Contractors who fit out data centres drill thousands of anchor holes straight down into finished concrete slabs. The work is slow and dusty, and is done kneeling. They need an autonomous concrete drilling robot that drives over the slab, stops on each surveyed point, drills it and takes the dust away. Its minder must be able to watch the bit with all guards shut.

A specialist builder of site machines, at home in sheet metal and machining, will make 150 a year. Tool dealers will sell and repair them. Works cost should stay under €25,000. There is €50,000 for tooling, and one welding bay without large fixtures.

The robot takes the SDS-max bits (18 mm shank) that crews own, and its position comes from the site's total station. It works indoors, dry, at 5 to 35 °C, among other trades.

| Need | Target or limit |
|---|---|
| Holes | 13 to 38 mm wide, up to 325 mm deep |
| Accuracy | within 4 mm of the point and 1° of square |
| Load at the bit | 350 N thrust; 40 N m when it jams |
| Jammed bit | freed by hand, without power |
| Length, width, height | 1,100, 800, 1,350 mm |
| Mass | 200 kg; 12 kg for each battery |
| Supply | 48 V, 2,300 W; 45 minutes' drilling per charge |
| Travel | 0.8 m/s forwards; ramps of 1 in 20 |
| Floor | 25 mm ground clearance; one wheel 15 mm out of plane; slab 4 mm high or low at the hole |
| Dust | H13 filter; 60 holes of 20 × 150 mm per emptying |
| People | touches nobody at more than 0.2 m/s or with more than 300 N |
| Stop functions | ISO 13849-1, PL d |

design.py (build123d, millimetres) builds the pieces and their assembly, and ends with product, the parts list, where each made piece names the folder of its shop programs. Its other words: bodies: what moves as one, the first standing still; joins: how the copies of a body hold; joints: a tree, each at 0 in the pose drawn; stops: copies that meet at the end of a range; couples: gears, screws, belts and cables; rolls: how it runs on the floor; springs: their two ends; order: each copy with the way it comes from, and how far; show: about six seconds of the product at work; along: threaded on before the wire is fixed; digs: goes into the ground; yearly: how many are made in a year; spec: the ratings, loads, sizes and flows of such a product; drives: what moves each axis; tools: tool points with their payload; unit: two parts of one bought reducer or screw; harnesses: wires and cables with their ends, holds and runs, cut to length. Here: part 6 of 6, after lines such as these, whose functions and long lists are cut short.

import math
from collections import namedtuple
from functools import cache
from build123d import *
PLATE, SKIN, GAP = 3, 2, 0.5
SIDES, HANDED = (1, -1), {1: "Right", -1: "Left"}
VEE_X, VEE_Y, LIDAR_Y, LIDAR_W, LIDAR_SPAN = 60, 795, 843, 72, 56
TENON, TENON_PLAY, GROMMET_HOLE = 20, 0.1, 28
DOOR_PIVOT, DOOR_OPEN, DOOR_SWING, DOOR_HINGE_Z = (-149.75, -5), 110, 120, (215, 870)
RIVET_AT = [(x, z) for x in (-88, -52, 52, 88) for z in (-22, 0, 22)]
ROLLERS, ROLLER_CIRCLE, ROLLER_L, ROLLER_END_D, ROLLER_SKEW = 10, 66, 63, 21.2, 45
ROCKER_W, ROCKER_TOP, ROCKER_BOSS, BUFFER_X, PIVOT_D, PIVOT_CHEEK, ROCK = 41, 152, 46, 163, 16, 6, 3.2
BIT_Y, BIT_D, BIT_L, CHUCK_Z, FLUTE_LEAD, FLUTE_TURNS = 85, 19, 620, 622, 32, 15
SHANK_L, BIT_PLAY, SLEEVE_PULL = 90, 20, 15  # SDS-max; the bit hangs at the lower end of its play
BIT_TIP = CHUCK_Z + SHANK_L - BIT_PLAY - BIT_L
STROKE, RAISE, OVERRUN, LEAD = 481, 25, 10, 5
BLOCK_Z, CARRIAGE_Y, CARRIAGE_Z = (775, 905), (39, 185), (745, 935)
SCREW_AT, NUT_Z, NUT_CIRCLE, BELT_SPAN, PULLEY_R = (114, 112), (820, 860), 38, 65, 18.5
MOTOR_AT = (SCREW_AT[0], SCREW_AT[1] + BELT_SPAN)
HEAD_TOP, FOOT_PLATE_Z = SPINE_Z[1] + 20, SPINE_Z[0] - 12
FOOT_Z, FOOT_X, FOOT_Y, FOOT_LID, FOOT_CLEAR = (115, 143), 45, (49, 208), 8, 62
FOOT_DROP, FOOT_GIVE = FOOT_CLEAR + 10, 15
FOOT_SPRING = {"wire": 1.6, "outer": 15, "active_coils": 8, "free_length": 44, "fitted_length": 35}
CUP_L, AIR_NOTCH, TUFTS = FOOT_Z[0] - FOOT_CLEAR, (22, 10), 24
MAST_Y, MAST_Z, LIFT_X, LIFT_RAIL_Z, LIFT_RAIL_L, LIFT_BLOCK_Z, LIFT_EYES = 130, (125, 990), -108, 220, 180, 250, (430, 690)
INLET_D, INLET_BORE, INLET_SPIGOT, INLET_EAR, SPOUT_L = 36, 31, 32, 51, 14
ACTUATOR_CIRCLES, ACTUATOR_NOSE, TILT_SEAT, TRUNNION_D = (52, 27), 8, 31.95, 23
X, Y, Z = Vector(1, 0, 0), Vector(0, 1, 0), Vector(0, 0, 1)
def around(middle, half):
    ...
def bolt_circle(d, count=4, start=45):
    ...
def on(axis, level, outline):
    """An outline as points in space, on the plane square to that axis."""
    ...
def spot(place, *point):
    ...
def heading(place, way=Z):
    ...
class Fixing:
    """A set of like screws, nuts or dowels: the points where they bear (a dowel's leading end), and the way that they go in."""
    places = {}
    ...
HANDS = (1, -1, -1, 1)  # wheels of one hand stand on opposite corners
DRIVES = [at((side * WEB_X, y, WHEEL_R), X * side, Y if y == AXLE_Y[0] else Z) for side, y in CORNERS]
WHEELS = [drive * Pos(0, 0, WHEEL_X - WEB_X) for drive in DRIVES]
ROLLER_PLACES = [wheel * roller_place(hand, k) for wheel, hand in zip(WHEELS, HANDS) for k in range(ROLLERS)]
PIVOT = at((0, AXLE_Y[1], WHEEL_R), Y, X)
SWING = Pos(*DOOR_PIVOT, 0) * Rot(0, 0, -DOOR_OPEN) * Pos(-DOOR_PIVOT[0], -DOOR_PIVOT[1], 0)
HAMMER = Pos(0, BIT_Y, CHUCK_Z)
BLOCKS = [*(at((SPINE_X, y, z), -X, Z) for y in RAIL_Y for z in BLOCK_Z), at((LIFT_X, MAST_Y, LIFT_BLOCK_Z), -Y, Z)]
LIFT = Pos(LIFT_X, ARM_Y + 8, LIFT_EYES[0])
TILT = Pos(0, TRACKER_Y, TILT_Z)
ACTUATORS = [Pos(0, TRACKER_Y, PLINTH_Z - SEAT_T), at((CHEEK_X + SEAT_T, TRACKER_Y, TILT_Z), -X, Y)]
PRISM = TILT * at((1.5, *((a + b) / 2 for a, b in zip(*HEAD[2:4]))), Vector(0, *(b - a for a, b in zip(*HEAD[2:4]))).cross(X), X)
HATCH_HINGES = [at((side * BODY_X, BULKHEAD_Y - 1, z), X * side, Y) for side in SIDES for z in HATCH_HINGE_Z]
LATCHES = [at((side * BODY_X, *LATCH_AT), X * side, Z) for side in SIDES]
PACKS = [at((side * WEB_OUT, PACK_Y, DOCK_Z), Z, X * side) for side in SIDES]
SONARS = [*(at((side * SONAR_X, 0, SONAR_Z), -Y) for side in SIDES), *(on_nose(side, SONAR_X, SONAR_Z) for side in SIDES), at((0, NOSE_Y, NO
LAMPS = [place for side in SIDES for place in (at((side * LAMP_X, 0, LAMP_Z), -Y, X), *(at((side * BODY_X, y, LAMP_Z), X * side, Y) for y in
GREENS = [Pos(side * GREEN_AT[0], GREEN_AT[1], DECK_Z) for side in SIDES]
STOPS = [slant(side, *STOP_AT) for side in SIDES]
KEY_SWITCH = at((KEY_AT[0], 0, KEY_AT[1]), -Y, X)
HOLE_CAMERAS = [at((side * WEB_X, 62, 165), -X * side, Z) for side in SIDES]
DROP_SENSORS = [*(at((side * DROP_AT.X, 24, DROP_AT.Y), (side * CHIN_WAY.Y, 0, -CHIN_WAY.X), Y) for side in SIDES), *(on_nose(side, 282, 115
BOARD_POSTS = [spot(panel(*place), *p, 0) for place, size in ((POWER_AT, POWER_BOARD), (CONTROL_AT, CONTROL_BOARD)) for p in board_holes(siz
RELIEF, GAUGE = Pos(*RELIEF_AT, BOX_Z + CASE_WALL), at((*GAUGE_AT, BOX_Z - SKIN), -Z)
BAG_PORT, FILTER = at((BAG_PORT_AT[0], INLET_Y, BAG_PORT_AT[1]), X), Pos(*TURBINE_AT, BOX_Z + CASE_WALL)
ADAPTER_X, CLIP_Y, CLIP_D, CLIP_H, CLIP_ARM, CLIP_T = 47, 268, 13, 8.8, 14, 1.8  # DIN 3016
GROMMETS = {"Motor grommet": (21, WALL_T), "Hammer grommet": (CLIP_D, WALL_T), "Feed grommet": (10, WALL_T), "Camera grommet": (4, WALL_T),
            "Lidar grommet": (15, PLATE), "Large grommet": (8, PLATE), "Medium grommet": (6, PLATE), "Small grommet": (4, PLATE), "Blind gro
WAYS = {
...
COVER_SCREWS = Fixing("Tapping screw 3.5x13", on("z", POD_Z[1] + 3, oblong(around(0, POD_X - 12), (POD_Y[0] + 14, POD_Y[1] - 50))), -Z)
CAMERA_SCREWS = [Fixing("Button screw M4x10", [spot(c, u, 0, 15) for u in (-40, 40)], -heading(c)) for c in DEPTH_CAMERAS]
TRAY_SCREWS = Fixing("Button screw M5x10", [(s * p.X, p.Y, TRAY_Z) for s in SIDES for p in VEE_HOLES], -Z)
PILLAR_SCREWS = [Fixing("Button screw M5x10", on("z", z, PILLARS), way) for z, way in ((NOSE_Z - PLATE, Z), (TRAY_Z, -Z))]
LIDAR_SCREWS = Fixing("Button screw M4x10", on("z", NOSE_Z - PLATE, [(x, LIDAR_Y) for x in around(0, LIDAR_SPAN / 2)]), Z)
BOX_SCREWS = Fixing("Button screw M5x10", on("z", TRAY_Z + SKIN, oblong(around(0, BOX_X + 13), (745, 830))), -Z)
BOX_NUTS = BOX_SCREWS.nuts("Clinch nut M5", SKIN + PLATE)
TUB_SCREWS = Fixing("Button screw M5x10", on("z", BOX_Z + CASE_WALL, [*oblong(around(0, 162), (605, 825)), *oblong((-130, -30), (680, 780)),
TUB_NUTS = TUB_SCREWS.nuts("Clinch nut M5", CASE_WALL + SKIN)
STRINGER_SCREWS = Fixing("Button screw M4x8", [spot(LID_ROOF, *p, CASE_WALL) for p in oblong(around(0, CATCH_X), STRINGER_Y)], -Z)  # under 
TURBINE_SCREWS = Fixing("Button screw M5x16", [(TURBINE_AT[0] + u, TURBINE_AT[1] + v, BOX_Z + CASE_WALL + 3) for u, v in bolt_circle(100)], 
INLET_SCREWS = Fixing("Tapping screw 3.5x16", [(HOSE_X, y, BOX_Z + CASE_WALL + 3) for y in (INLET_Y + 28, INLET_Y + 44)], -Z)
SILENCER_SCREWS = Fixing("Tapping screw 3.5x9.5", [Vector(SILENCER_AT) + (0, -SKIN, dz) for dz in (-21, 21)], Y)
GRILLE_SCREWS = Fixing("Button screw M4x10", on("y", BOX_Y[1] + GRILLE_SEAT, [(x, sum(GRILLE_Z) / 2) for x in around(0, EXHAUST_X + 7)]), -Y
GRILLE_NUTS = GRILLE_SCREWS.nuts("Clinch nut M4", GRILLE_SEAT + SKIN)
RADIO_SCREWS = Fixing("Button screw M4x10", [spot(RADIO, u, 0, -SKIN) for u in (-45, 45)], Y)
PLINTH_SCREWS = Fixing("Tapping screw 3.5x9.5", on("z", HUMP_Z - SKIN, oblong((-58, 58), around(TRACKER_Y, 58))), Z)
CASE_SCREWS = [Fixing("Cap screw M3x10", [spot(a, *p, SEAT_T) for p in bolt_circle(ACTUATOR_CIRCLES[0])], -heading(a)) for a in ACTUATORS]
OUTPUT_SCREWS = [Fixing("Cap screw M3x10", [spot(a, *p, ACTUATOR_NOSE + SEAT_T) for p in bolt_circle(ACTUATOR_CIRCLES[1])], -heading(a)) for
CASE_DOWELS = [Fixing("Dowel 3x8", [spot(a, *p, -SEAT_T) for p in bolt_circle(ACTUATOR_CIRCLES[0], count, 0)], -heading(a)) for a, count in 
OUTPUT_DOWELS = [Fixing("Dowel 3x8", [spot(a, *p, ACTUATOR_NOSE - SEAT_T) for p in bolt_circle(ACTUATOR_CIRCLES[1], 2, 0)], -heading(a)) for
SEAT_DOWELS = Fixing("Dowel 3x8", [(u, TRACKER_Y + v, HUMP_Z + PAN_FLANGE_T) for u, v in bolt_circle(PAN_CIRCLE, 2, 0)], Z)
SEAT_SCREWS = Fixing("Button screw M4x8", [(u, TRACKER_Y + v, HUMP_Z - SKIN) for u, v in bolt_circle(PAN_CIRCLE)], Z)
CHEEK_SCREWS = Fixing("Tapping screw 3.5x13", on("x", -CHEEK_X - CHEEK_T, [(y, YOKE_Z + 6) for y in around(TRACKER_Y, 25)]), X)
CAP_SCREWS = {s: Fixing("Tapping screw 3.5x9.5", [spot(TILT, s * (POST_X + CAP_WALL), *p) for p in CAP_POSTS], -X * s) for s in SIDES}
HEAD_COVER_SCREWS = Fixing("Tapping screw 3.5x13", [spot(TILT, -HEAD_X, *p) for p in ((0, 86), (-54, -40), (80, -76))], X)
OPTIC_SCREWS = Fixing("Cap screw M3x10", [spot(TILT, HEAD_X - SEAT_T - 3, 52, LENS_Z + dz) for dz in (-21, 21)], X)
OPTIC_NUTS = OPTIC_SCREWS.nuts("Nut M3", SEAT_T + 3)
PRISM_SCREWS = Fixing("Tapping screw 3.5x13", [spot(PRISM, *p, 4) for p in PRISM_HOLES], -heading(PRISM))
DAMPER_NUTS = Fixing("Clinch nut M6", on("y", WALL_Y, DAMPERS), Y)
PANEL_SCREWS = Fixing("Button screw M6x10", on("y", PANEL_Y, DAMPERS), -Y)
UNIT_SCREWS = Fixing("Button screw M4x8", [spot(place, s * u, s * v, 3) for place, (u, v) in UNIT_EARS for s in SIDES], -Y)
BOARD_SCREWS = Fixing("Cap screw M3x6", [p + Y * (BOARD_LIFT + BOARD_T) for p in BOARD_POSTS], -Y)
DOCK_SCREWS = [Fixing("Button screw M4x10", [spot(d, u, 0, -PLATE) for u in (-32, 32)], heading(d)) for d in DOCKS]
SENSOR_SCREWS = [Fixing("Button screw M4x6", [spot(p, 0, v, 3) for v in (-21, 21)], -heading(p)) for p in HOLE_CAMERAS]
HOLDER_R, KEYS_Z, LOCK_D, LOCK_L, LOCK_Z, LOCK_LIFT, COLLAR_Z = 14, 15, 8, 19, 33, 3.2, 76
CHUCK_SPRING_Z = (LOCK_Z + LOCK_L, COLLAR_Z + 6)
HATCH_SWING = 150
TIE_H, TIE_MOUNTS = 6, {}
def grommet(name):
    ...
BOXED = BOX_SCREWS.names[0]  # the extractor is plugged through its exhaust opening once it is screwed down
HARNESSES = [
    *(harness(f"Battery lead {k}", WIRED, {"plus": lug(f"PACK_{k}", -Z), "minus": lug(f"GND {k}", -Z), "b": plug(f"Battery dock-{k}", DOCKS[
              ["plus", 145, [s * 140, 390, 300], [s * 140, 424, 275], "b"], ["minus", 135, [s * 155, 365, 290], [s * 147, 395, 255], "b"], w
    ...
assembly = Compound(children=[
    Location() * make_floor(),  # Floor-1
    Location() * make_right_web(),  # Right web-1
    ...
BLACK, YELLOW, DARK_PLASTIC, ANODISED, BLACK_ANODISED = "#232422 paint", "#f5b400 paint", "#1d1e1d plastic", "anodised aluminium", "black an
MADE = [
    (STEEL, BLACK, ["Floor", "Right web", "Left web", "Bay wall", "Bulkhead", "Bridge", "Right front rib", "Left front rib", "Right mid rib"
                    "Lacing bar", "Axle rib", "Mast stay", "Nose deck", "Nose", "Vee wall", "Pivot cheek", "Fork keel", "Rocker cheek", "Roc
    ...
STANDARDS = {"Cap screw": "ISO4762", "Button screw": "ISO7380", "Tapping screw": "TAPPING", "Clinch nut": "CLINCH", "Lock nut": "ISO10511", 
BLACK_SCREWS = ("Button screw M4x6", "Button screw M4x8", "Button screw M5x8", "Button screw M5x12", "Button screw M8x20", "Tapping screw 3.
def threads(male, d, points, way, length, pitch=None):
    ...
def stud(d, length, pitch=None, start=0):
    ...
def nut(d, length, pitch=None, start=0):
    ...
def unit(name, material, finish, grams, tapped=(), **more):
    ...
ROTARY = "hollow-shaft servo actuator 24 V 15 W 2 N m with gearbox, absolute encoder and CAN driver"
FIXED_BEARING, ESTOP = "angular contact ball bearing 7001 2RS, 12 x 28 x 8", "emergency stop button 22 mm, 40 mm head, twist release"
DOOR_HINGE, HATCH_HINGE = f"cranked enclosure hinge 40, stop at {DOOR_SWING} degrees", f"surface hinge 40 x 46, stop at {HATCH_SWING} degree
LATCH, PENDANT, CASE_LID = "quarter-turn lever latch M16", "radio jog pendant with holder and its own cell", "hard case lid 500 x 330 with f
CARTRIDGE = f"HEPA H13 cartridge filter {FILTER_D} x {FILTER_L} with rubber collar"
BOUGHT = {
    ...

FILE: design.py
    "Thumb screw": unit("knurled thumb screw DIN 464 M4 x 12 with locking patch", "stainless steel", "stainless steel", 9, stud(4, 12)),
    "Brush ring": unit("push-on brush ring 45, open tufts", "rubber", "black rubber", 12),
    "Dust hose": unit("antistatic suction hose 32", "rubber", "black rubber", 220, flexible=True),
    "Hose clip": unit("hose clip 38", "stainless steel", "stainless steel", 7, flexible=True),
    "Turbine": unit("brushless through-flow vacuum turbine 48 V 600 W, 30 l/s, with driver", "aluminium", "aluminium", 1300, threads(False, 5, on("z", 0, bolt_circle(100)), -Z, 9)),
    "Case tub": unit("hard case tub 500 x 330, floor drilled to drawing by its maker", "PP", DARK_PLASTIC, 1000),
    "Relief valve": unit("vacuum relief valve M32, opens at 12 kPa", "PA6", DARK_PLASTIC, 60, stud(32, 10, 1.5)), "Valve nut": unit("gland lock nut M32 x 1.5", "PA6", DARK_PLASTIC, 3, nut(32, 5, 1.5)),
    "Vacuum sensor": unit("vacuum transmitter 24 V 0.3 W, 0 to 25 kPa, M10 x 1", "stainless steel", "stainless steel", 30, stud(10, 12, 1)),
    "Filter mat": unit("filter mat G4, 8 thick", "felt", "black rubber", 4),
    "Case lid": unit(CASE_LID, "PP", DARK_PLASTIC, 1600), "Case handle": unit(CASE_LID, "PP", "#f5b400 plastic", 50),
    "Case gasket": unit("EPDM foam lid gasket 4 x 3.6", "foam", "black rubber", 5),
    "Case catch": unit("toggle clip for case flanges", "stainless steel", "stainless steel", 60),
    "Filter": unit(CARTRIDGE, "paper", "white plastic", 260), "Filter collar": unit(CARTRIDGE, "rubber", "black rubber", 90),
    "Dust bag": unit("fleece dust bag 10 l with self-closing rubber collar", "felt", "white plastic", 60),
    "Door hinge base": unit(DOOR_HINGE, "stainless steel", "stainless steel", 130), "Door hinge leaf": unit(DOOR_HINGE, "stainless steel", "stainless steel", 90),
    "Hatch hinge base": unit(HATCH_HINGE, "zinc", BLACK, 25), "Hatch hinge leaf": unit(HATCH_HINGE, "zinc", BLACK, 22),
    "Latch body": unit(LATCH, "zinc", "black paint", 14, stud(16, 11, 1)), "Latch lever": unit(LATCH, "zinc", "black paint", 45), "Latch tongue": unit(LATCH, "steel", "zinc steel", 18),
    "Pendant": unit(PENDANT, "ABS", DARK_PLASTIC, 260, threads(False, 5, [p + X * SKIN for p in PENDANT_SCREWS.points], X, 8)), "Pendant button": unit(PENDANT, "ABS", "red plastic", 2),
    "Door magnet": unit("rubber-coated neodymium magnet 45 x 20 x 7", "neodymium", DARK_PLASTIC, 40),
    "Door knob": unit("mushroom knob 25, M4", "aluminium", BLACK_ANODISED, 12, nut(4, 10)),
    "Door switch": unit("coded RFID safety switch 24 V 0.5 W, two monitored outputs, PL e, 10 mm", "PA6", "#55575a plastic", 30),
    "Door tag": unit("coded tag for an RFID safety switch", "PA6", DARK_PLASTIC, 14, threads(False, 4, [(u, 0, 0) for u, _, _ in INTERLOCK_HOLES], Z, 10)),
    "Prism": unit("surveying mini prism 22 in a flanged holder", "glass", "dark grey plastic", 20),
    "Tracker actuator": unit(ROTARY, "aluminium", BLACK_ANODISED, 210, threads(False, 3, on("z", 0, bolt_circle(ACTUATOR_CIRCLES[0])), -Z, 8)),
    "Tracker output": unit(ROTARY, "aluminium", "aluminium", 50, threads(False, 3, on("z", 0, bolt_circle(ACTUATOR_CIRCLES[1])), Z, ACTUATOR_NOSE)),
    "Tracking camera": unit("USB camera module 5 V 1 W with telephoto lens", "aluminium", BLACK_ANODISED, 55),
    "Battery": unit("lithium battery pack 48 V 24 Ah with BMS on CAN, thermistor, precharge, isolator and blind-mate plug, 60 A", "ABS", "#35373a plastic", 9500),
    "Battery dock": unit("floating blind-mate battery socket 60 V 80 A with two data pins and leads", "PA6", DARK_PLASTIC, 60, threads(False, 4, [(u, 0, 0) for u in (-32, 32)], Z, 9)),
    "Pack pad": unit("adhesive EPDM foam block 30 x 30 x 30", "foam", "black rubber", 5),  # drawn squeezed to 22; two press the pack into its socket with 110 N
    "Standoff": unit("hexagon standoff M3 x 8, male and female", "brass", "brass", 1.5, stud(3, 5) + nut(3, 6, start=2)),
    "Servo drive": unit("servo drive 48 V 15 A, 30 A peak, CANopen Safety, safe torque off, safe speed and torque limits, safe brake output with two-channel release input",
                        "aluminium", "#2f4f7f paint", 260),
    "Shunt regulator": unit("shunt regulator with brake resistor, 56 V, 50 W, 700 W peak", "aluminium", "aluminium", 200),
    "Safety relay": unit("configurable two-channel safety relay 24 V 3 W, PL e, 8 inputs, two 6 A and two 0.5 A outputs, speed monitor by CANopen Safety",
                         "PA6", "#f2d000 plastic", 190),
    "Contactor": unit("DC contactor 60 V 100 A with mirror contact, coil 24 V 2 W", "PA6", DARK_PLASTIC, 190),
    "Converter": unit("DC-DC converter 48 V to 24 V 240 W with remote on", "aluminium", "aluminium", 400),
    "Computer": unit("fanless computer 24 V 25 W with CAN, Ethernet switch with a 24 V PoE port, USB and tilt sensor", "aluminium", BLACK_ANODISED, 800),
    **{name: unit((f"slit grommet {inside}" if inside else "blind grommet") + f" for a {GROMMET_HOLE} hole in {t} mm", "rubber", "black rubber", 5) for name, (inside, t) in GROMMETS.items()},
    "Cable clip": unit(f"rubber-lined cable clip DIN 3016 {CLIP_D}", "steel", "zinc steel", 8),
    "Tie mount": unit("adhesive cable tie mount 24 x 24", "PA6", DARK_PLASTIC, 1.5),
    "Amber lamp": unit("amber LED marker lamp 24 V 1 W, M10 stud", "PC", "#ffa412 plastic", 25, stud(10, 10, 1)),
    "Green lamp": unit("green LED dome lamp 24 V 0.5 W, M16", "PC", "#17e08a plastic", 15, stud(16, 12, 1)),
    "Lamp nut": {"bought": "ISO4035 M10x1"},
    "Panel nut": unit("panel nut M16 x 1", "brass", "nickel", 4, nut(16, 4, 1)), "Sonar nut": unit("panel nut M18 x 1", "brass", "nickel", 8, nut(18, 4, 1)),
    "Sonar": unit("ultrasonic sensor M18 24 V 0.5 W with bezel", "stainless steel", "chrome", 55, stud(18, 32, 1)),
    "Limit switch": unit("inductive proximity switch 24 V, block, 5 mm", "PA6", "#55575a plastic", 20),
    "Stop button": unit(ESTOP, "PA6", "#f2d000 plastic", 14, stud(22, 13, 1.5)), "Stop head": unit(ESTOP, "PA6", "#e0141e plastic", 14),
    "Main switch": unit("key selector switch 22 mm: tow, off, on and reset", "PA6", DARK_PLASTIC, 25, stud(22, 13, 1.5)),
    "Contact block": unit("contact block 24 V 3 A, 3 poles, with fixing ring", "PA6", "grey plastic", 32, nut(22, 12, 1.5)),
    "Hole camera": unit("USB inspection camera 5 V 1 W with ring light", "aluminium", "aluminium", 70),
    "Drop sensor": unit("multi-zone time-of-flight floor sensor M18, 90 degrees, 24 V 0.5 W", "ABS", DARK_PLASTIC, 15, stud(18, 24, 1)),
    "Depth camera": unit("USB stereo depth camera 5 V 2.5 W", "aluminium", BLACK_ANODISED, 115, threads(False, 4, [(u, 0, 12) for u in (-40, 40)], -Z, 9)),
    "Lidar": unit("safety laser scanner 24 V 5 W, 270 degrees, PL d, two monitored outputs, scan data by Ethernet", "aluminium", "#111213 plastic", 450,
                  threads(False, 4, [(u, 0, 0) for u in around(0, LIDAR_SPAN / 2)], Z, 9)),
    "Tow ring": unit("swivel lashing ring M8", "stainless steel", "chrome", 85, stud(8, 10)),
    "Radio": unit("Wi-Fi radio with aerials, PoE 24 V 5 W", "ABS", "#f5a800 plastic", 240, threads(False, 4, [(u, 0, 0) for u in (-45, 45)], Z, 10)),
}


def each(piece, *numbers):
    return [f"{piece}-{n}" for n in numbers]

def named(*items):
    """Copies from lists, sets of screws and the names of pieces that come once."""
    names = []
    for item in items:
        if isinstance(item, str):
            names.append(item if item[0] == "@" or item[-1].isdigit() else item + "-1")
        else:
            names += item.names if isinstance(item, Fixing) else named(*item)
    return names


def put(what, way=None, travel=60, **more):
    return {"put": named(what), **({"from": way, "travel": travel} if way else {}), **more}


def drive(*sets, then=()):
    """Screws go in along their axes; then: the further moves by which they would leave a closed room."""
    return [put(s, path=[-s.way * (s.length + 8), *then]) if then else put(s, -s.way, s.length + 8) for s in sets]


def rail_steps(screws, blocks, heights, shift):
    """The blocks are slid aside for the screws that they cover."""
    covered = [name for name, p in zip(screws.names, screws.points) if any(abs(p.Z - z) < 44 for z in heights)]
    return [put([name for name in screws.names if name not in covered], -screws.way, 40), put(covered, -screws.way, 40, aside={name: Z * shift for name in blocks})]


def mounts(*hosts):
    return [name for name, (host, _) in TIE_MOUNTS.items() if host in named(hosts)]


def stick(*hosts, out=8, then=()):
    return [put(name, path=[heading(TIE_MOUNTS[name][1]) * out, *then]) for name in mounts(*hosts)]


def group(name, *steps):
    return {"group": name, "steps": list(steps)}


def with_nuts(piece, nuts, way, travel=60):
    """A plate gets its clinch nuts at the press before it is fitted."""
    return [group(piece.lower(), put(piece), *drive(nuts)), put("@" + piece.lower(), way, travel)]


def spacer_dowels(dowels, k):
    return dowels.names[2 * k - 2:2 * k]


def dowelled_spacer(k, way, travel):
    """A spacer gets its dowels at the press before it goes over the ball screw."""
    pins = [put(spacer_dowels(s, k), -s.way, s.length + 8) for s in (CARRIAGE_DOWELS, CRADLE_DOWELS)]
    return [group(f"spacer {k}", put(f"Cradle spacer-{k}"), *pins), put(f"@spacer {k}", way, travel)]


def join(how, first, *others):
    return [[*named(first), other, how] for other in named(*others)]


def bearing(name, n=1):
    return [f"{name} inner-{n}", f"{name} outer-{n}"]


def through_panel(what, its_nut, place, *then):
    return [put(what, heading(place), 45), put(its_nut, path=[heading(place) * -34, *then])]


WHEEL_NAMES = ["front right wheel", "front left wheel", "rear right wheel", "rear left wheel"]


def wheel_plates(n):
    first = 2 * HANDS[:n].count(HANDS[n]) + 1
    return each(f"{HANDED[HANDS[n]]} hand plate", first, first + 1)


def rollers_of(n):
    return range(ROLLERS * n + 1, ROLLERS * (n + 1) + 1)


def drive_parts(n):
    k = n + 1
    return named(*(f"{p}-{k}" for p in ("Wheel gearmotor", "Bearing housing", "Bearing circlip", "Lip seal")), each("Axle bearing outer", 2 * k - 1, 2 * k), HOUSING_SCREWS[n])


def at_ends(piece, *numbers):
    return [f"{piece}-{n}" for k in numbers for n in (2 * k - 1, 2 * k)]


def wheel_parts(n):
    k = n + 1
    return named(*(f"{p}-{k}" for p in ("Axle", "Gearmotor shaft", "Hub key", "Hub", "Hub cap", "Hub washer")), at_ends("Axle bearing inner", k), at_ends("Axle sleeve", k), wheel_plates(n),
                 each("Roller axle", *rollers_of(n)), at_ends("Thrust washer", *rollers_of(n)), ROLLER_SCREWS[2 * ROLLERS * n:2 * ROLLERS * k], HUB_SCREWS[n], HUB_DOWELS[n], AXLE_SCREWS[n])


def drive_steps(n, *way_in):
    k, out = n + 1, heading(DRIVES[n])
    return [put([f"Wheel gearmotor-{k}", f"Gearmotor shaft-{k}"], path=[out * -35, *way_in]),
            group(f"axle {k}", put(f"Axle-{k}"), put(bearing("Axle bearing", 2 * k - 1), out, 130), put(f"Axle sleeve-{2 * k - 1}", out, 130), put(bearing("Axle bearing", 2 * k), out, 130),
                  put(f"Bearing housing-{k}", out, 160), put(f"Bearing circlip-{k}", -out), put(f"Lip seal-{k}", out, 80), put(f"Axle sleeve-{2 * k}", out, 80), put(f"Hub key-{k}", heading(DRIVES[n], X), 20)),
            put(f"@axle {k}", out), *drive(HOUSING_SCREWS[n])]


def wheel_steps(n):
    k, out, (outer, inner) = n + 1, heading(WHEELS[n]), wheel_plates(n)
    steps = [put(f"Hub-{k}"), *drive(*HUB_DOWELS[n]), put(outer, out), put(inner, -out), *drive(*HUB_SCREWS[n])]
    for r in rollers_of(n):
        along = heading(ROLLER_PLACES[r - 1])
        bushes, washers = ([put(name, along * s, 12) for name, s in zip(at_ends(piece, r), SIDES)] for piece in ("Roller bush", "Thrust washer"))
        steps += [group(f"roller {r}", put(f"Roller core-{r}"), put(f"Roller-{r}", along, 70), *bushes, put(f"Roller axle-{r}", along, 70), *washers),
                  put(f"@roller {r}", heading(ROLLER_PLACES[r - 1], X), 30), *drive(*ROLLER_SCREWS[2 * r - 2:2 * r])]
    return [group(WHEEL_NAMES[n], *steps), put("@" + WHEEL_NAMES[n], out, 100), put(f"Hub cap-{k}", out, 20), put(f"Hub washer-{k}", out, 20), *drive(AXLE_SCREWS[n])]


def cover_steps(side):
    hand, k, out = HANDED[side], SIDES.index(side) + 1, X * side
    lamps = [through_panel(f"Amber lamp-{n}", f"Lamp nut-{n}", LAMPS[n - 1], *[Z * 130, out * 120] * (n % 4 == 1)) for n in range(4 * k - 3, 4 * k + 1)]
    hinges = [[f"Hatch hinge base-{n}", f"Hatch hinge leaf-{n}"] for n in (2 * k - 1, 2 * k)]
    return [put(f"{hand} fender", out, 220),
            *through_panel(f"Sonar-{k}", f"Sonar nut-{k}", SONARS[k - 1]),
            group(f"{hand} corner", put(f"{hand} corner cover"), *lamps[1]), put(f"@{hand} corner", out, 220), *lamps[0], *drive(*FRONT_SCREWS[side], RETURN_SCREWS[side]),
            *(through_panel("Main switch", "Contact block-3", KEY_SWITCH, Z * 220, out * 150) if side < 0 else []),
            put(f"Battery-{k}", out, 180),
            group(f"{hand} hatch", put(f"{hand} hatch"), put(f"Hatch stiffener-{k}", -out, 20), *drive(HATCH_NUTS[side]),
                  put(each("Pack pad", 2 * k - 1, 2 * k), -out, 20), *(put(h, out, 20) for h in hinges), *drive(HATCH_SCREWS[side]),
                  *through_panel([f"Latch body-{k}", f"Latch lever-{k}"], f"Panel nut-{k + 2}", LATCHES[k - 1])),
            group(f"{hand} flank", put(f"{hand} flank"), *lamps[2], *lamps[3], put(f"@{hand} hatch", out), put(f"Latch tongue-{k}", -out, 20)),
            put(f"@{hand} flank", out, 180), *drive(FLANK_SCREWS[side], POST_SCREWS[side]),
            group(f"{hand} housing", put(f"{hand} housing"), put(f"Filter mat-{k}", -out, 20), *through_panel([f"Stop button-{k}", f"Stop head-{k}"], f"Contact block-{k}", STOPS[k - 1]),
                  *through_panel(f"Green lamp-{k}", f"Panel nut-{k}", GREENS[k - 1])),
            put(f"@{hand} housing", path=[Z * 14, out * 120]), *drive(DECK_SCREWS[side], SLANT_SCREWS[side])]


def hinge(name, parent, place, axis, **more):
    return {"name": name, "type": "hinge", "on": parent, "moves": name, "at": Vector(place), "axis": axis, **more}


def slide(name, place, axis, travel, parent="frame", **more):
    return {"name": name, "type": "slide", "on": parent, "moves": name, "at": Vector(place), "axis": axis, "range": travel, **more}


def seal(*names):
    """Slit grommets are slipped over the cables once these are laid, and pushed into their holes."""
    return [put(grommet(name), path=[heading(WAYS[name].place) * 8]) for name in names]


def side_joints(side):
    hand, k = HANDED[side].lower(), SIDES.index(side) + 1
    return [hinge(f"{hand} hatch", "frame", spot(HATCH_HINGES[2 * k - 1], 0, 0, 5), Z * side, range=[0, HATCH_SWING], after={f"{hand} latch": -90}, holds_by=[f"Latch tongue-{k}", f"{HANDED[side]} flank-1"]),
            hinge(f"{hand} latch", f"{hand} hatch", LATCHES[k - 1].position, X * side, range=[-90, 0], holds_by=[f"Latch body-{k}", f"Latch lever-{k}"]),
            slide(f"{hand} battery", PACKS[k - 1].position, X * side, [0, 160], after={f"{hand} latch": -90, f"{hand} hatch": HATCH_SWING}, comes_out=True)]


CHUCK_PARTS = named("Chuck", each("Locking roller", 1, 2), "Chuck spring", "Chuck ring", "Dust cap")
LATE_WAYS = ("nose camera", "turbine", "gauge", "camera")
FEED_STEPS = [
    put("Spine"), *drive(RAIL_DOWELS, HEAD_DOWELS, FOOT_DOWELS),
    group("gusset", put("Gusset-2"), put(each("Limit switch", 1, 2), -Y, 20), *drive(LIMIT_SCREWS), *stick("Gusset-2")), put("@gusset", -X), put("Gusset-1", -X), *drive(GUSSET_SCREWS),
    *(put([f"Feed rail-{k}", *at_ends("Feed block", k)], -X) for k in (1, 2)), *rail_steps(RAIL_SCREWS, each("Feed block", 1, 2, 3, 4), BLOCK_Z, -300),
    put("Carriage", -X), *drive(CARRIAGE_SCREWS),
    group("upper stop", put("Stop bracket"), put("Feed buffer-1", -Z, 20)), put("@upper stop", -X), *drive(STOP_SCREWS),
    group("ball screw", put("Nut block"), put(each("Float bush", 1, 3), Z, 20), put(each("Float bush", 2, 4), -Z, 20), put(["Ball screw", "Ball nut"], Z, 651), *drive(NUT_SCREWS),
          put(each("Float pin", 1, 2), Z, 100), put(each("Isolator", 1, 3), Z), put(each("Isolator", 2, 4), -Z),
          *dowelled_spacer(1, -Z, 581), *drive(PIN_SCREWS), *dowelled_spacer(2, Z, 280), *drive(DRAW_SCREWS)),
    put("@ball screw", -X),
    group("cradle", put("Cradle"), put(["Neck saddle", "Strap boss"], -X), put("Hammer strap", -X), *drive(SADDLE_SCREWS, STRAP_SCREWS)), put("@cradle", -X), *drive(CRADLE_SCREWS),
    put(bearing("Floating bearing"), -Z, 32), put("Screw circlip", -Z, 22),
    group("foot plate", put("Foot plate"), put("Feed buffer-2", Z, 20), put("Door switch", -Z, 20), *drive(INTERLOCK_SCREWS), *stick("Foot plate")),
    put("@foot plate", -Z), *drive(FOOT_PLATE_SCREWS, FOOT_BRACES),
    put("Head plate", Z), *drive(HEAD_SCREWS), put(bearing("Fixed bearing", 1), Z), put(bearing("Fixed bearing", 2), Z), put("Screw lock nut", Z),
    put("Bearing retainer", Z), *drive(RETAINER_SCREWS),
    group("feed motor", put("Motor plate"), put(["Feed motor", "Feed rotor"], -Z), *drive(MOTOR_SCREWS, JACK_SCREW, JACK_NUT)), put("@feed motor", Y, 100),
    put(each("Slot washer", 1, 2, 3, 4), Z, 10), *drive(TENSION_SCREWS, HEAD_BRACES),
    # The belt can't pass the flanges, so both pulleys go onto their shafts inside it
    group("belt drive", put(["Screw pulley", "Motor pulley"]), put("Belt", in_place="wound")), put("@belt drive", Z), put(each("Set screw", 1, 2), -X, 15),
    put(["Hammer", "Mode dial", "Hammer adapter", "Chuck sleeve", CHUCK_PARTS], Z, 540), put("Neck cap", -Y), *drive(NECK_SCREWS, HAMMER_SCREW), put("Cable clip-2", -X, 30), *drive(CLIP_SCREWS[1]),
    put("Drill bit", -Z, 100, aside={"Chuck sleeve-1": Z * SLEEVE_PULL, **{name: Y * s * LOCK_LIFT for name, s in zip(at_ends("Locking roller", 1), SIDES)}})]
FOOT_STEPS = [
    put("Mast"), *drive(MAST_NUTS), put(["Lift rail", "Lift block"], -Y), *rail_steps(LIFT_RAIL_SCREWS, ["Lift block-1"], [LIFT_BLOCK_Z], -90), *drive(LIFT_RAIL_NUTS),
    group("lift", put(["Lift actuator", "Lift rod"]), put("Foot spring", -Z), put("Spring guide", -Z), put("Spring lug", -Z), put("Shoulder screw", -Z)), *stick("Mast"),
    group("shroud", put("Foot block"), put("Dust cup", -Z), put("Brush ring", -Z), put("Foot lid", Z), *drive(LID_SCREWS), put(["Guide bush", "Riser"], Z),
          put(each("Thumb screw", 1, 2), Z, 20), put("Foot arm", Z), put(each("Foot washer", 1, 2), -Z, 10), *drive(FOOT_SCREWS)),
    put("@shroud", -Y, 130), *drive(ARM_SCREWS), put("@lift", path=[Z * 12, Y * -60]), *drive(LIFT_SCREWS, LUG_SCREWS),
    group("duct", put("Dust duct"), put("Riser seal", -Y), put("Duct cover", -Y, 90), put("Duct clip", -Y, 10), *drive(*DUCT_COVER_SCREWS)), put("@duct", Z, 120)]
TRACKER_STEPS = [
    *(group(name, put([f"Tracker actuator-{n + 1}", f"Tracker output-{n + 1}"]), *drive(CASE_DOWELS[n], OUTPUT_DOWELS[n])) for n, name in enumerate(("pan drive", "tilt drive"))),
    put("Pan seat"), *drive(SEAT_DOWELS), put("@pan drive", -Z), *drive(CASE_SCREWS[0]), put("Hump", -Z), *drive(SEAT_SCREWS), put("Plinth", Z), *drive(PLINTH_SCREWS),
    put("Yoke", Z), *drive(OUTPUT_SCREWS[0]), put("@tilt drive", X, 80), *drive(CASE_SCREWS[1]),
    group("tracker head", put("Tracker head"), put("Tracking camera", -X), *drive(OPTIC_SCREWS, OPTIC_NUTS), put("Prism", heading(PRISM), 15), *drive(PRISM_SCREWS)),
    put("@tracker head", -X), *drive(OUTPUT_SCREWS[1]), group("head cover", put("Head cover"), put("Trunnion", X, 30)),
    put("@head cover", -X), *drive(HEAD_COVER_SCREWS), put(bearing("Tilt bearing"), -X), put("Yoke cheek", -X), *drive(CHEEK_SCREWS), *stick("Yoke", "Yoke cheek")]
TOWER_STEPS = [
    put("Tower shell"), put("Tower back", Y), put("Tower roof", Z), *drive(POD_NUTS), *stick("Tower back"),
    *(step for k, s in zip((1, 2), SIDES) for step in (group(f"handle {k}", put(f"Handle-{k}"), put(each("Rose", 2 * k - 1, 2 * k), -X * s)), put(f"@handle {k}", X * s))),
    *drive(*ROSE_SCREWS), put(["Pendant", "Pendant button"], Y, 140), *drive(PENDANT_SCREWS),
    put("Pod", Z), *drive(POD_SCREWS), put("Depth camera-2", Z, 80), *drive(CAMERA_SCREWS[1])]
ORDER = [
    put("Right web"), *with_nuts("Bay wall", DAMPER_NUTS, -X), put(["Bridge", each("Lacing bar", 1, 2, 3)], -X),
    group("left web", put("Left web"), *drive(TOWER_NUTS), put(each("Mast stay", 1, 2), X)), put("@left web", -X), put("Floor", -Z), put("Bulkhead", Y),
    *(step for k, s in zip((1, 2), SIDES) for step in (put(f"{HANDED[s]} mid rib", X * s, 160), put(f"Deck strip-{k}", X * s))), put(each("Axle rib", 1, 2, 3, 4), -Y, 280),
    *with_nuts("Right front rib", FRONT_NUTS, -Y), put("Left front rib", -Y), put(each("Pack guide", 1, 2, 3, 4), Y, 20), put(each("Pack guide", 5, 6, 7, 8), -Y, 20),
    put("Nose deck", Y), group("fork", put(each("Pivot cheek", 1, 2)), put(each("Fork keel", 1, 2), Z, 180)), put("@fork", -Z, 180),
    put("Vee wall", Z, 200), *with_nuts("Nose", CHIN_NUTS, Y, 330), *drive(CHIN_SCREWS),
    *stick("Floor", "Right web", "Nose deck"), *stick("Left web", out=70), put("Cable clip-1", X, 30), *drive(CLIP_SCREWS[0]),
    *(step for n, place in enumerate(HOLE_CAMERAS) for step in (put(f"Hole camera-{n + 1}", heading(place), 30), *drive(SENSOR_SCREWS[n]))),
    *(step for k, place in enumerate(DROP_SENSORS, 1) for step in through_panel(f"Drop sensor-{k}", f"Sonar nut-{len(SONARS) + k}", place, *[Y * -110, Z * -200] * (k > 2))),
    *(step for k in (3, 4, 5) for step in through_panel(f"Sonar-{k}", f"Sonar nut-{k}", SONARS[k - 1], Y * -95, Z * -200)),
    put(["Lidar", "Tow ring", *each("Pillar", 1, 2)], Z, 150), *drive(LIDAR_SCREWS, TOW_NUT, PILLAR_SCREWS[0], then=[Y * -78, Z * -200]),
    group("rocker", put("Rocker cheek-1"), put(each("Rocker end", 1, 2), Y), put("Rocker cheek-2", Y), put("Rocker boss", Y, 100), put("Rocker bush-1", Y), put("Rocker bush-2", -Y),
          put(each("Rocker buffer", 1, 2), Z), *drive(BUFFER_NUTS), *drive_steps(2, Z * -220), *drive_steps(3, Z * -220)),
    put("@rocker", -Z, 230), put(each("Shim pack", 1, 2), -Z), put("Rocker pin", path=[Y * -270, Z * 700]), put("Shim pack-3", Y, 15), put("Pin circlip", Y, 15), put(each("Motor collar", 1, 2), Z, 50),
    put(each("Corner seal", 1, 2), Z, 190), put("Hose collar", -Y, 20),
    *drive_steps(0, X * -35, Y * -350), *drive_steps(1, X * 35, Y * -350),
    group("dust foot", *FOOT_STEPS), put("@dust foot", path=[Y * -12, Z * 700]), *drive(MAST_SCREWS, DUCT_SCREWS), *drive(STAY_SCREWS, then=[Y * 120, Z * 900]),
    group("feed", *FEED_STEPS), put("@feed", Z, 950), *drive(SPINE_DOWELS, SPINE_SCREWS), put("Wall seal", Z, 20),
    put(each("Panel damper", 1, 2, 3, 4), Y, 20),
    group("electrics", put("Electrics panel"), put(each("Standoff", *range(1, len(BOARD_POSTS) + 1)), Y, 20),
          put([each("Servo drive", 1, 2, 3, 4, 5), each("Contactor", 1, 2, 3, 4), "Shunt regulator", "Safety relay", "Converter", "Computer"], Y, 80),
          *drive(UNIT_SCREWS), put(["Power board", "Control board"], Y, 80), *drive(BOARD_SCREWS), *stick("Electrics panel")),
    put("@electrics", Z, 640), *drive(PANEL_SCREWS, then=[Y * 90, Z * 620]),
    *(put(f"Battery dock-{k}", path=[X * -20 * s, Y * 35, Z * 620]) for k, s in zip((1, 2), SIDES)), *drive(*DOCK_SCREWS), *seal(*(name for name in WAYS if name not in LATE_WAYS)),
    group("tray", put("Tray"), *drive(BOX_NUTS), put("Depth camera-1", -Z), *drive(CAMERA_SCREWS[0]), *stick("Tray")),
    put("@tray", path=[Z * 12, Y * 420]), *seal(*LATE_WAYS[:3]), *drive(TRAY_SCREWS, PILLAR_SCREWS[1]),
    group("tracker", *TRACKER_STEPS), *with_nuts("Door frame", DOOR_HINGE_NUTS, -Y), *drive(*JAMB_SCREWS.values()),
    *cover_steps(1), *cover_steps(-1),
    put("@tracker", Z, 500), put("Yoke cap-1", X, 80), put("Yoke cap-2", -X, 80), *drive(*CAP_SCREWS.values()),
    group("tower", *TOWER_STEPS), put("@tower", Z, 520), *seal(LATE_WAYS[3]), put(each("Packing strip", 1, 2), Y, 540),
    *(put(f"Pull dowel-{k}", X * s, 24) for k, s in zip((1, 2), SIDES)), *drive(*HUMP_SCREWS.values(), *TOWER_SCREWS.values(), *TIE_SCREWS.values()),
    put("Top cover", Z), *drive(COVER_SCREWS),
    group("back panel", put("Back panel"), put("Radio", Y), *drive(RADIO_SCREWS)), put("@back panel", path=[Z * 6, Y * 60, Z * 30, Y * 400]), *drive(BACK_SCREWS),
    group("turbine box", put("Turbine box"), *drive(TUB_NUTS, GRILLE_NUTS), put("Silencer", Y), *drive(SILENCER_SCREWS),
          put("Turbine", -Z, 130), put("Case tub", Z), put("Case gasket", in_place="wound"), put("Filter seat", Z), *drive(TURBINE_SCREWS, TUB_SCREWS),
          *through_panel("Relief valve", "Valve nut", RELIEF), *through_panel("Vacuum sensor", f"Lamp nut-{len(LAMPS) + 1}", GAUGE),
          put("Inlet", -Z, 40), put("Standpipe", Z, 70), *drive(INLET_SCREWS)),
    put("@turbine box", path=[Z * 30, Y * 450]), *drive(BOX_SCREWS), put("Exhaust grille", Y), *drive(GRILLE_SCREWS),
    put("Dust hose", in_place="threaded"), put(each("Hose clip", 1, 2), in_place="opened"),
    group("case lid", put(each("Lid hoop", 1, 2, 3, 4)), put(each("Lid stringer", 1, 2), Z, 20), put("Case lid", Z, 170), *drive(STRINGER_SCREWS), put(each("Case handle", 1, 2), Z, 20)),
    put("Dust bag", path=[X * (SPOUT_L + 2), Z * 200]), put(["Filter", "Filter collar"], Z, 80), put("@case lid", path=[Y * 14, Z * 250]), put(each("Case catch", 1, 2), Y, 30),
    group("door", put("Door"), put([each("Stiffener", 1, 2), "Window"], heading(SWING, Y)), put(["Window frame", each("Door magnet", 1, 2, 3, 4)], heading(SWING, Y)), *drive(PANE_SCREWS, PANE_NUTS),
          *(put([f"Door hinge base-{k}", f"Door hinge leaf-{k}"], -heading(SWING, X), 100) for k in (1, 2)), *drive(LEAF_SCREWS, LEAF_NUTS),
          put("Door knob", -heading(SWING, Y), 20), put("Door tag", heading(SWING, Y), 20), *drive(KNOB_SCREW, TAG_SCREWS, RIVETS)),
    put("@door", -Y, 80), *drive(DOOR_HINGE_SCREWS),
    *(step for n in range(4) for step in wheel_steps(n))]

JOINS = [
    # MIG fillet welds on the steel, TIG on the tower; the deck strips are welded from below, clear of the covers
    *join("weld", "Floor", "Right web", "Left web", "Bay wall", "Bulkhead", "Right mid rib", "Left mid rib"),
    *(j for k, hand in enumerate(HANDED.values(), 1) for j in (
        *join("weld", f"{hand} web", "Bay wall", "Bulkhead", "Bridge", each("Lacing bar", 1, 2, 3), f"{hand} front rib", f"{hand} mid rib", f"Deck strip-{k}"),
        *join("weld", f"Axle rib-{2 * k - 1}", f"{hand} web", f"{hand} front rib", "Floor"), *join("weld", f"Axle rib-{2 * k}", f"{hand} web", f"{hand} front rib"),
        *join("weld", f"{hand} mid rib", at_ends("Pack guide", k)), *join("weld", "Bulkhead", at_ends("Pack guide", k + 2)), *join("glue", f"{hand} housing", f"Filter mat-{k}"),
        *join("weld", f"Rocker cheek-{k}", each("Rocker end", 1, 2), "Rocker boss"), *join("weld", f"Handle-{k}", each("Rose", 2 * k - 1, 2 * k)),
        *join("weld", f"{hand} hatch", f"Hatch stiffener-{k}"),  # TIG, three stitches of 60 along each leg
        *join("glue", f"Stiffener-{k}", each("Door magnet", 2 * k - 1, 2 * k)), *join("glue", f"{hand} hatch", each("Pack pad", 2 * k - 1, 2 * k)))),
    *join("weld", "Nose deck", "Bulkhead", "Nose", "Vee wall", each("Pivot cheek", 1, 2)), *join("weld", "Left web", each("Mast stay", 1, 2)),
    *(j for k in (1, 2) for j in join("weld", f"Fork keel-{k}", "Floor", "Bulkhead", "Nose deck", each("Pivot cheek", 1, 2))),
    *join("glue", "Nose deck", each("Motor collar", 1, 2)), *join("glue", "Bay wall", "Wall seal"),
    *join("glue", "Bulkhead", each("Corner seal", 1, 2)), *join("glue", "Left mid rib", "Hose collar"),
    *join("weld", "Tower shell", "Tower back", "Tower roof"), *join("weld", "Tower back", "Tower roof"),
    *join("press", "Rocker boss", each("Rocker bush", 1, 2)),
    *(j for k in (1, 2, 3, 4) for j in (*join("press", f"Axle-{k}", at_ends("Axle bearing inner", k)), *join("press", f"Bearing housing-{k}", f"Lip seal-{k}"),
                                        *join("press", f"Hub-{k}", HUB_DOWELS[k - 1]))),
    *(j for r in range(1, 4 * ROLLERS + 1) for j in (*join("overmould", f"Roller-{r}", f"Roller core-{r}"), *join("press", f"Roller core-{r}", each("Roller bush", 2 * r - 1, 2 * r)))),
    *join("press", "Ball screw", "Floating bearing inner"), *join("snap", "Screw circlip", "Ball screw"), *join("press", "Nut block", each("Float bush", 1, 2, 3, 4)),
    *join("press", "Spine", SPINE_DOWELS, RAIL_DOWELS, HEAD_DOWELS, FOOT_DOWELS),
    *(j for k in (1, 2) for s in (CARRIAGE_DOWELS, CRADLE_DOWELS) for j in join("press", f"Cradle spacer-{k}", spacer_dowels(s, k))),
    *join("glue", "Head cover", "Trunnion"), *join("press", "Yoke cheek", "Tilt bearing outer"),
    *join("press", "Pan seat", SEAT_DOWELS), *join("press", "Right web", "Pull dowel-1"), *join("press", "Left web", "Pull dowel-2"),
    *(j for n in (0, 1) for j in (*join("press", f"Tracker actuator-{n + 1}", CASE_DOWELS[n]), *join("press", f"Tracker output-{n + 1}", OUTPUT_DOWELS[n]))),
    *([name, f"Stiffener-{1 + n // len(RIVET_AT)}", "stake"] for n, name in enumerate(RIVETS.names)),
    *join("clamp", "Hammer", "Neck saddle", "Neck cap"), *join("press", "Chuck", "Chuck ring", "Dust cap"), *join("snap", "Pin circlip", "Rocker pin"),
    *join("glue", "Foot lid", "Riser"), *join("press", "Dust cup", "Foot block", "Brush ring"),
    *join("clamp", "Dust hose", each("Hose clip", 1, 2)), *join("press", "Dust hose", "Dust duct", "Inlet"),
    *(j for k in (1, 2) for j in join("weld", f"Lid stringer-{k}", each("Lid hoop", 1, 2, 3, 4))),
    *join("press", "Case tub", "Case gasket"), *join("press", "Filter collar", "Filter seat"), *join("press", "Dust bag", "Standpipe"),
    *(j for k in (1, 2) for j in join("clamp", f"Case catch-{k}", "Case tub", "Case lid")),
    *join("press", "Tray", BOX_NUTS), *join("press", "Turbine box", TUB_NUTS, GRILLE_NUTS), *join("press", "Tower roof", POD_NUTS),
    *join("press", "Left web", TOWER_NUTS), *join("press", "Bay wall", DAMPER_NUTS), *join("press", "Right front rib", FRONT_NUTS),
    *join("press", "Mast", MAST_NUTS), *join("press", "Nose", CHIN_NUTS), *join("press", "Door frame", DOOR_HINGE_NUTS),
    *join("press", "Right hatch", HATCH_NUTS[1]), *join("press", "Left hatch", HATCH_NUTS[-1]),
    *([host, name, "glue"] for name, (host, _) in TIE_MOUNTS.items())]

product = {
    "name": "Autonomous concrete drilling robot",
    "yearly": 150,

    "pieces": {
        **{name: {"folder": name.lower().replace(" ", "_"), "material": material, "finish": finish} for material, finish, names in MADE for name in names},
        **BOUGHT,
        **{kind: {"bought": f"{STANDARDS[kind.rpartition(' ')[0]]} {kind.split()[-1]}", **({"finish": "blackened steel"} if kind in BLACK_SCREWS else {})} for kind in Fixing.places}},
    "bodies": {
        "frame": ["Floor-1"],
        "rocker": named(*(each(p, 1, 2) for p in ("Rocker cheek", "Rocker end", "Rocker bush", "Rocker buffer")), "Rocker boss", BUFFER_NUTS, drive_parts(2), drive_parts(3)),
        **{name: wheel_parts(n) for n, name in enumerate(WHEEL_NAMES)},
        "feed": named("Carriage", "Nut block", "Ball nut", *(each(p, 1, 2, 3, 4) for p in ("Feed block", "Isolator", "Float bush")), each("Float pin", 1, 2), each("Cradle spacer", 1, 2), "Cradle",
                      "Neck saddle", "Neck cap", "Hammer strap", "Strap boss", "Hammer", "Mode dial", "Hammer adapter", "Cable clip-2", CLIP_SCREWS[1], PIN_SCREWS, DRAW_SCREWS,
                      CARRIAGE_SCREWS, CARRIAGE_DOWELS, NUT_SCREWS, CRADLE_SCREWS, CRADLE_DOWELS, SADDLE_SCREWS, STRAP_SCREWS, NECK_SCREWS, HAMMER_SCREW),
        "spindle": CHUCK_PARTS, "chuck sleeve": ["Chuck sleeve-1"], "bit": ["Drill bit-1"],
        "feed screw": named("Ball screw", each("Fixed bearing inner", 1, 2), "Floating bearing inner", "Screw circlip", "Screw lock nut", "Screw pulley", "Set screw-1"),
        "feed rotor": named("Feed rotor", "Motor pulley", "Set screw-2"),
        "dust foot": named("Lift rod", "Shoulder screw"),
        "shroud": named("Foot arm", "Lift block", "Spring lug", "Spring guide", "Foot spring", "Foot block", "Foot lid", "Guide bush", "Dust cup", "Brush ring", "Riser",
                        each("Thumb screw", 1, 2), each("Foot washer", 1, 2), ARM_SCREWS, LUG_SCREWS, FOOT_SCREWS, LID_SCREWS),
        "pan": named("Yoke", "Yoke cheek", each("Yoke cap", 1, 2), "Tracker output-1", "Tracker actuator-2", "Tilt bearing outer", OUTPUT_SCREWS[0], CASE_SCREWS[1], CHEEK_SCREWS, CAP_SCREWS.values(),
                     OUTPUT_DOWELS[0], CASE_DOWELS[1], mounts("Yoke", "Yoke cheek")),
        "tilt": named("Tracker head", "Head cover", "Tracker output-2", "Trunnion", "Tilt bearing inner", "Tracking camera", "Prism",
                      OUTPUT_SCREWS[1], OUTPUT_DOWELS[1], HEAD_COVER_SCREWS, OPTIC_SCREWS, OPTIC_NUTS, PRISM_SCREWS),
        "door": named("Door", "Door knob", KNOB_SCREW, "Window", "Window frame", each("Stiffener", 1, 2), each("Door magnet", 1, 2, 3, 4), each("Door hinge leaf", 1, 2),
                      "Door tag", TAG_SCREWS, RIVETS, LEAF_SCREWS, LEAF_NUTS, PANE_SCREWS, PANE_NUTS),
        **{f"{HANDED[s].lower()} {name}": parts for k, s in zip((1, 2), SIDES) for name, parts in (
            ("hatch", named(f"{HANDED[s]} hatch", f"Hatch stiffener-{k}", each("Hatch hinge leaf", 2 * k - 1, 2 * k), each("Pack pad", 2 * k - 1, 2 * k),
                            f"Latch body-{k}", f"Panel nut-{k + 2}", HATCH_SCREWS[s], HATCH_NUTS[s])),
            ("latch", [f"Latch lever-{k}", f"Latch tongue-{k}"]), ("battery", [f"Battery-{k}"]))},
        **{f"roller {r}": [f"Roller-{r}", f"Roller core-{r}", *each("Roller bush", 2 * r - 1, 2 * r)] for r in range(1, 4 * ROLLERS + 1)}},
    "joins": JOINS,
    "joints": [
        hinge("rocker", "frame", PIVOT.position, Y, range=[-ROCK, ROCK], holds_by="load"),
        *(hinge(name, "frame" if n < 2 else "rocker", WHEELS[n].position, -X) for n, name in enumerate(WHEEL_NAMES)),
        slide("feed", BLOCKS[0].position, -Z, [-RAISE, STROKE], after={"dust foot": FOOT_GIVE + 16}),
        hinge("spindle", "feed", HAMMER.position, -Z),
        slide("bit", HAMMER.position, Z, [0, BIT_PLAY], "spindle", holds_by="load"),
        slide("chuck sleeve", HAMMER.position, Z, [0, SLEEVE_PULL], "spindle"),
        hinge("feed screw", "frame", (*SCREW_AT, HEAD_TOP), Z),
        hinge("feed rotor", "frame", (*MOTOR_AT, HEAD_TOP), Z),
        slide("dust foot", LIFT.position, -Z, [0, FOOT_DROP]),
        slide("shroud", BLOCKS[4].position, Z, [0, FOOT_GIVE], "dust foot", after={"dust foot": FOOT_GIVE + 5}),
        hinge("pan", "frame", ACTUATORS[0].position, Z, range=[-110, 110]),
        hinge("tilt", "pan", TILT.position, X, range=[-10, 45]),
        # Two magnets hold the shut door with about 70 N; open, it swings freely
        hinge("door", "frame", (*DOOR_PIVOT, DOOR_HINGE_Z[0]), Z, range=[DOOR_OPEN - DOOR_SWING, DOOR_OPEN], holds_by="hand"),
        *side_joints(1), *side_joints(-1),
        *(hinge(f"roller {r}", name, ROLLER_PLACES[r - 1].position, heading(ROLLER_PLACES[r - 1])) for n, name in enumerate(WHEEL_NAMES) for r in rollers_of(n))],
    "stops": [
        {"joint": "feed", "at": -RAISE, "between": ["Carriage-1", "Feed buffer-1"]}, {"joint": "feed", "at": STROKE, "between": ["Carriage-1", "Feed buffer-2"]},
        *({"joint": "dust foot", "at": end, "between": ["Lift rod-1", "Lift actuator-1"]} for end in (0, FOOT_DROP)),
        {"joint": "shroud", "at": 0, "between": ["Spring lug-1", "Shoulder screw-1"]}, {"joint": "shroud", "at": FOOT_GIVE, "between": ["Spring guide-1", "Lift rod-1"]},
        {"joint": "bit", "at": 0, "between": ["Drill bit-1", "Locking roller-1"]}, {"joint": "bit", "at": BIT_PLAY, "between": ["Drill bit-1", "Chuck-1"]},
        {"joint": "chuck sleeve", "at": 0, "between": ["Chuck sleeve-1", "Chuck ring-1"]}, {"joint": "chuck sleeve", "at": SLEEVE_PULL, "between": ["Chuck sleeve-1", "Chuck-1"]},
        {"joint": "rocker", "at": -ROCK, "between": ["Rocker buffer-1", "Nose deck-1"]}, {"joint": "rocker", "at": ROCK, "between": ["Rocker buffer-2", "Nose deck-1"]},
        {"joint": "door", "at": DOOR_OPEN, "between": ["Door magnet-3", "Door frame-1"]},
        {"joint": "door", "at": DOOR_OPEN - DOOR_SWING, "between": ["Door hinge leaf-1", "Door hinge base-1"]}],
    "springs": [
        {"copy": "Foot spring-1", "from": ["dust foot", LIFT.position], "to": ["shroud", spot(LIFT, 0, 0, -FOOT_SPRING["fitted_length"])]},
        {"copy": "Chuck spring-1", "from": ["spindle", spot(HAMMER, 0, 0, CHUCK_SPRING_Z[1])], "to": ["chuck sleeve", spot(HAMMER, 0, 0, CHUCK_SPRING_Z[0])]}],
    "couples": [
        {"follows": "feed screw", "drive": "feed", "ratio": 360 / LEAD, "between": ["Ball screw-1", "Ball nut-1"], "unit": True},
        {"follows": "feed rotor", "drive": "feed screw", "between": ["Motor pulley-1", "Screw pulley-1"], "belt": "Belt-1"}],
    "drives": [
        # 0.64 N m x 25 x 0.9 at 3,000 rpm
        *({"joint": name, "by": [f"Wheel gearmotor-{k}", f"Gearmotor shaft-{k}"], "rated": 14, "peak": 30, "speed": 720, "brake": True} for k, name in enumerate(WHEEL_NAMES, 1)),
        # 1.27 N m on a 5 mm lead; the controller holds the thrust to 350 N
        {"joint": "feed", "by": ["Feed motor-1", "Feed rotor-1"], "rated": 1400, "peak": 3500, "speed": 150, "brake": True},
        {"joint": "spindle", "by": ["Hammer-1", "Chuck-1"], "rated": 20, "peak": 40, "speed": 2100},
        {"joint": "dust foot", "by": ["Lift actuator-1", "Lift rod-1"], "rated": 200, "peak": 300, "speed": 40, "brake": True},  # its screw locks itself
        *({"joint": name, "by": [f"Tracker actuator-{k}", f"Tracker output-{k}"], "rated": 2, "peak": 4, "speed": 90} for k, name in enumerate(("pan", "tilt"), 1))],
    "tools": [{"on": "Chuck-1", "at": HAMMER.position, "payload_kg": 3}],  # the largest bit, 38 mm
    # Mecanum wheels also drive it sideways and turn it on the spot
    "rolls": {"along": Y, "wheels": [[name, *each("Roller", *rollers_of(n))] for n, name in enumerate(WHEEL_NAMES)]},
    "digs": ["Drill bit-1"],
    "harnesses": HARNESSES,
    "order": ORDER,
    "show": [
        {"move": {"roll": 350, "pan": 60, "tilt": 25}, "seconds": 1.1},
        {"move": {"dust foot": FOOT_CLEAR, "feed": BIT_TIP}, "seconds": 1.6},
        {"move": {"dust foot": FOOT_DROP, "shroud": FOOT_DROP - FOOT_CLEAR, "feed": BIT_TIP + BIT_PLAY, "bit": BIT_PLAY}, "seconds": 0.3},
        {"move": {"feed": BIT_TIP + BIT_PLAY + 203, "spindle": 1080}, "seconds": 1.6, "steady": True},
        {"move": {"feed": 0, "bit": 0, "dust foot": 0, "shroud": 0, "pan": 0, "tilt": 0}, "seconds": 2}],
    "spec": {"grams": 145000, "volts": 48, "watts": 2300,
             "flows": [{"of": "air", "in": Vector(15, BIT_Y, FOOT_CLEAR + AIR_NOTCH[1] + 3), "out": spot(BAG_PORT, 0, 0, SPOUT_L - 4), "bore": 20}],
             "loads": [{"on": "Drill bit-1", "newtons": 350, "way": Z, "at": Vector(0, BIT_Y, BIT_TIP)}, {"joint": "spindle", "newton_metres": 40}]},
}
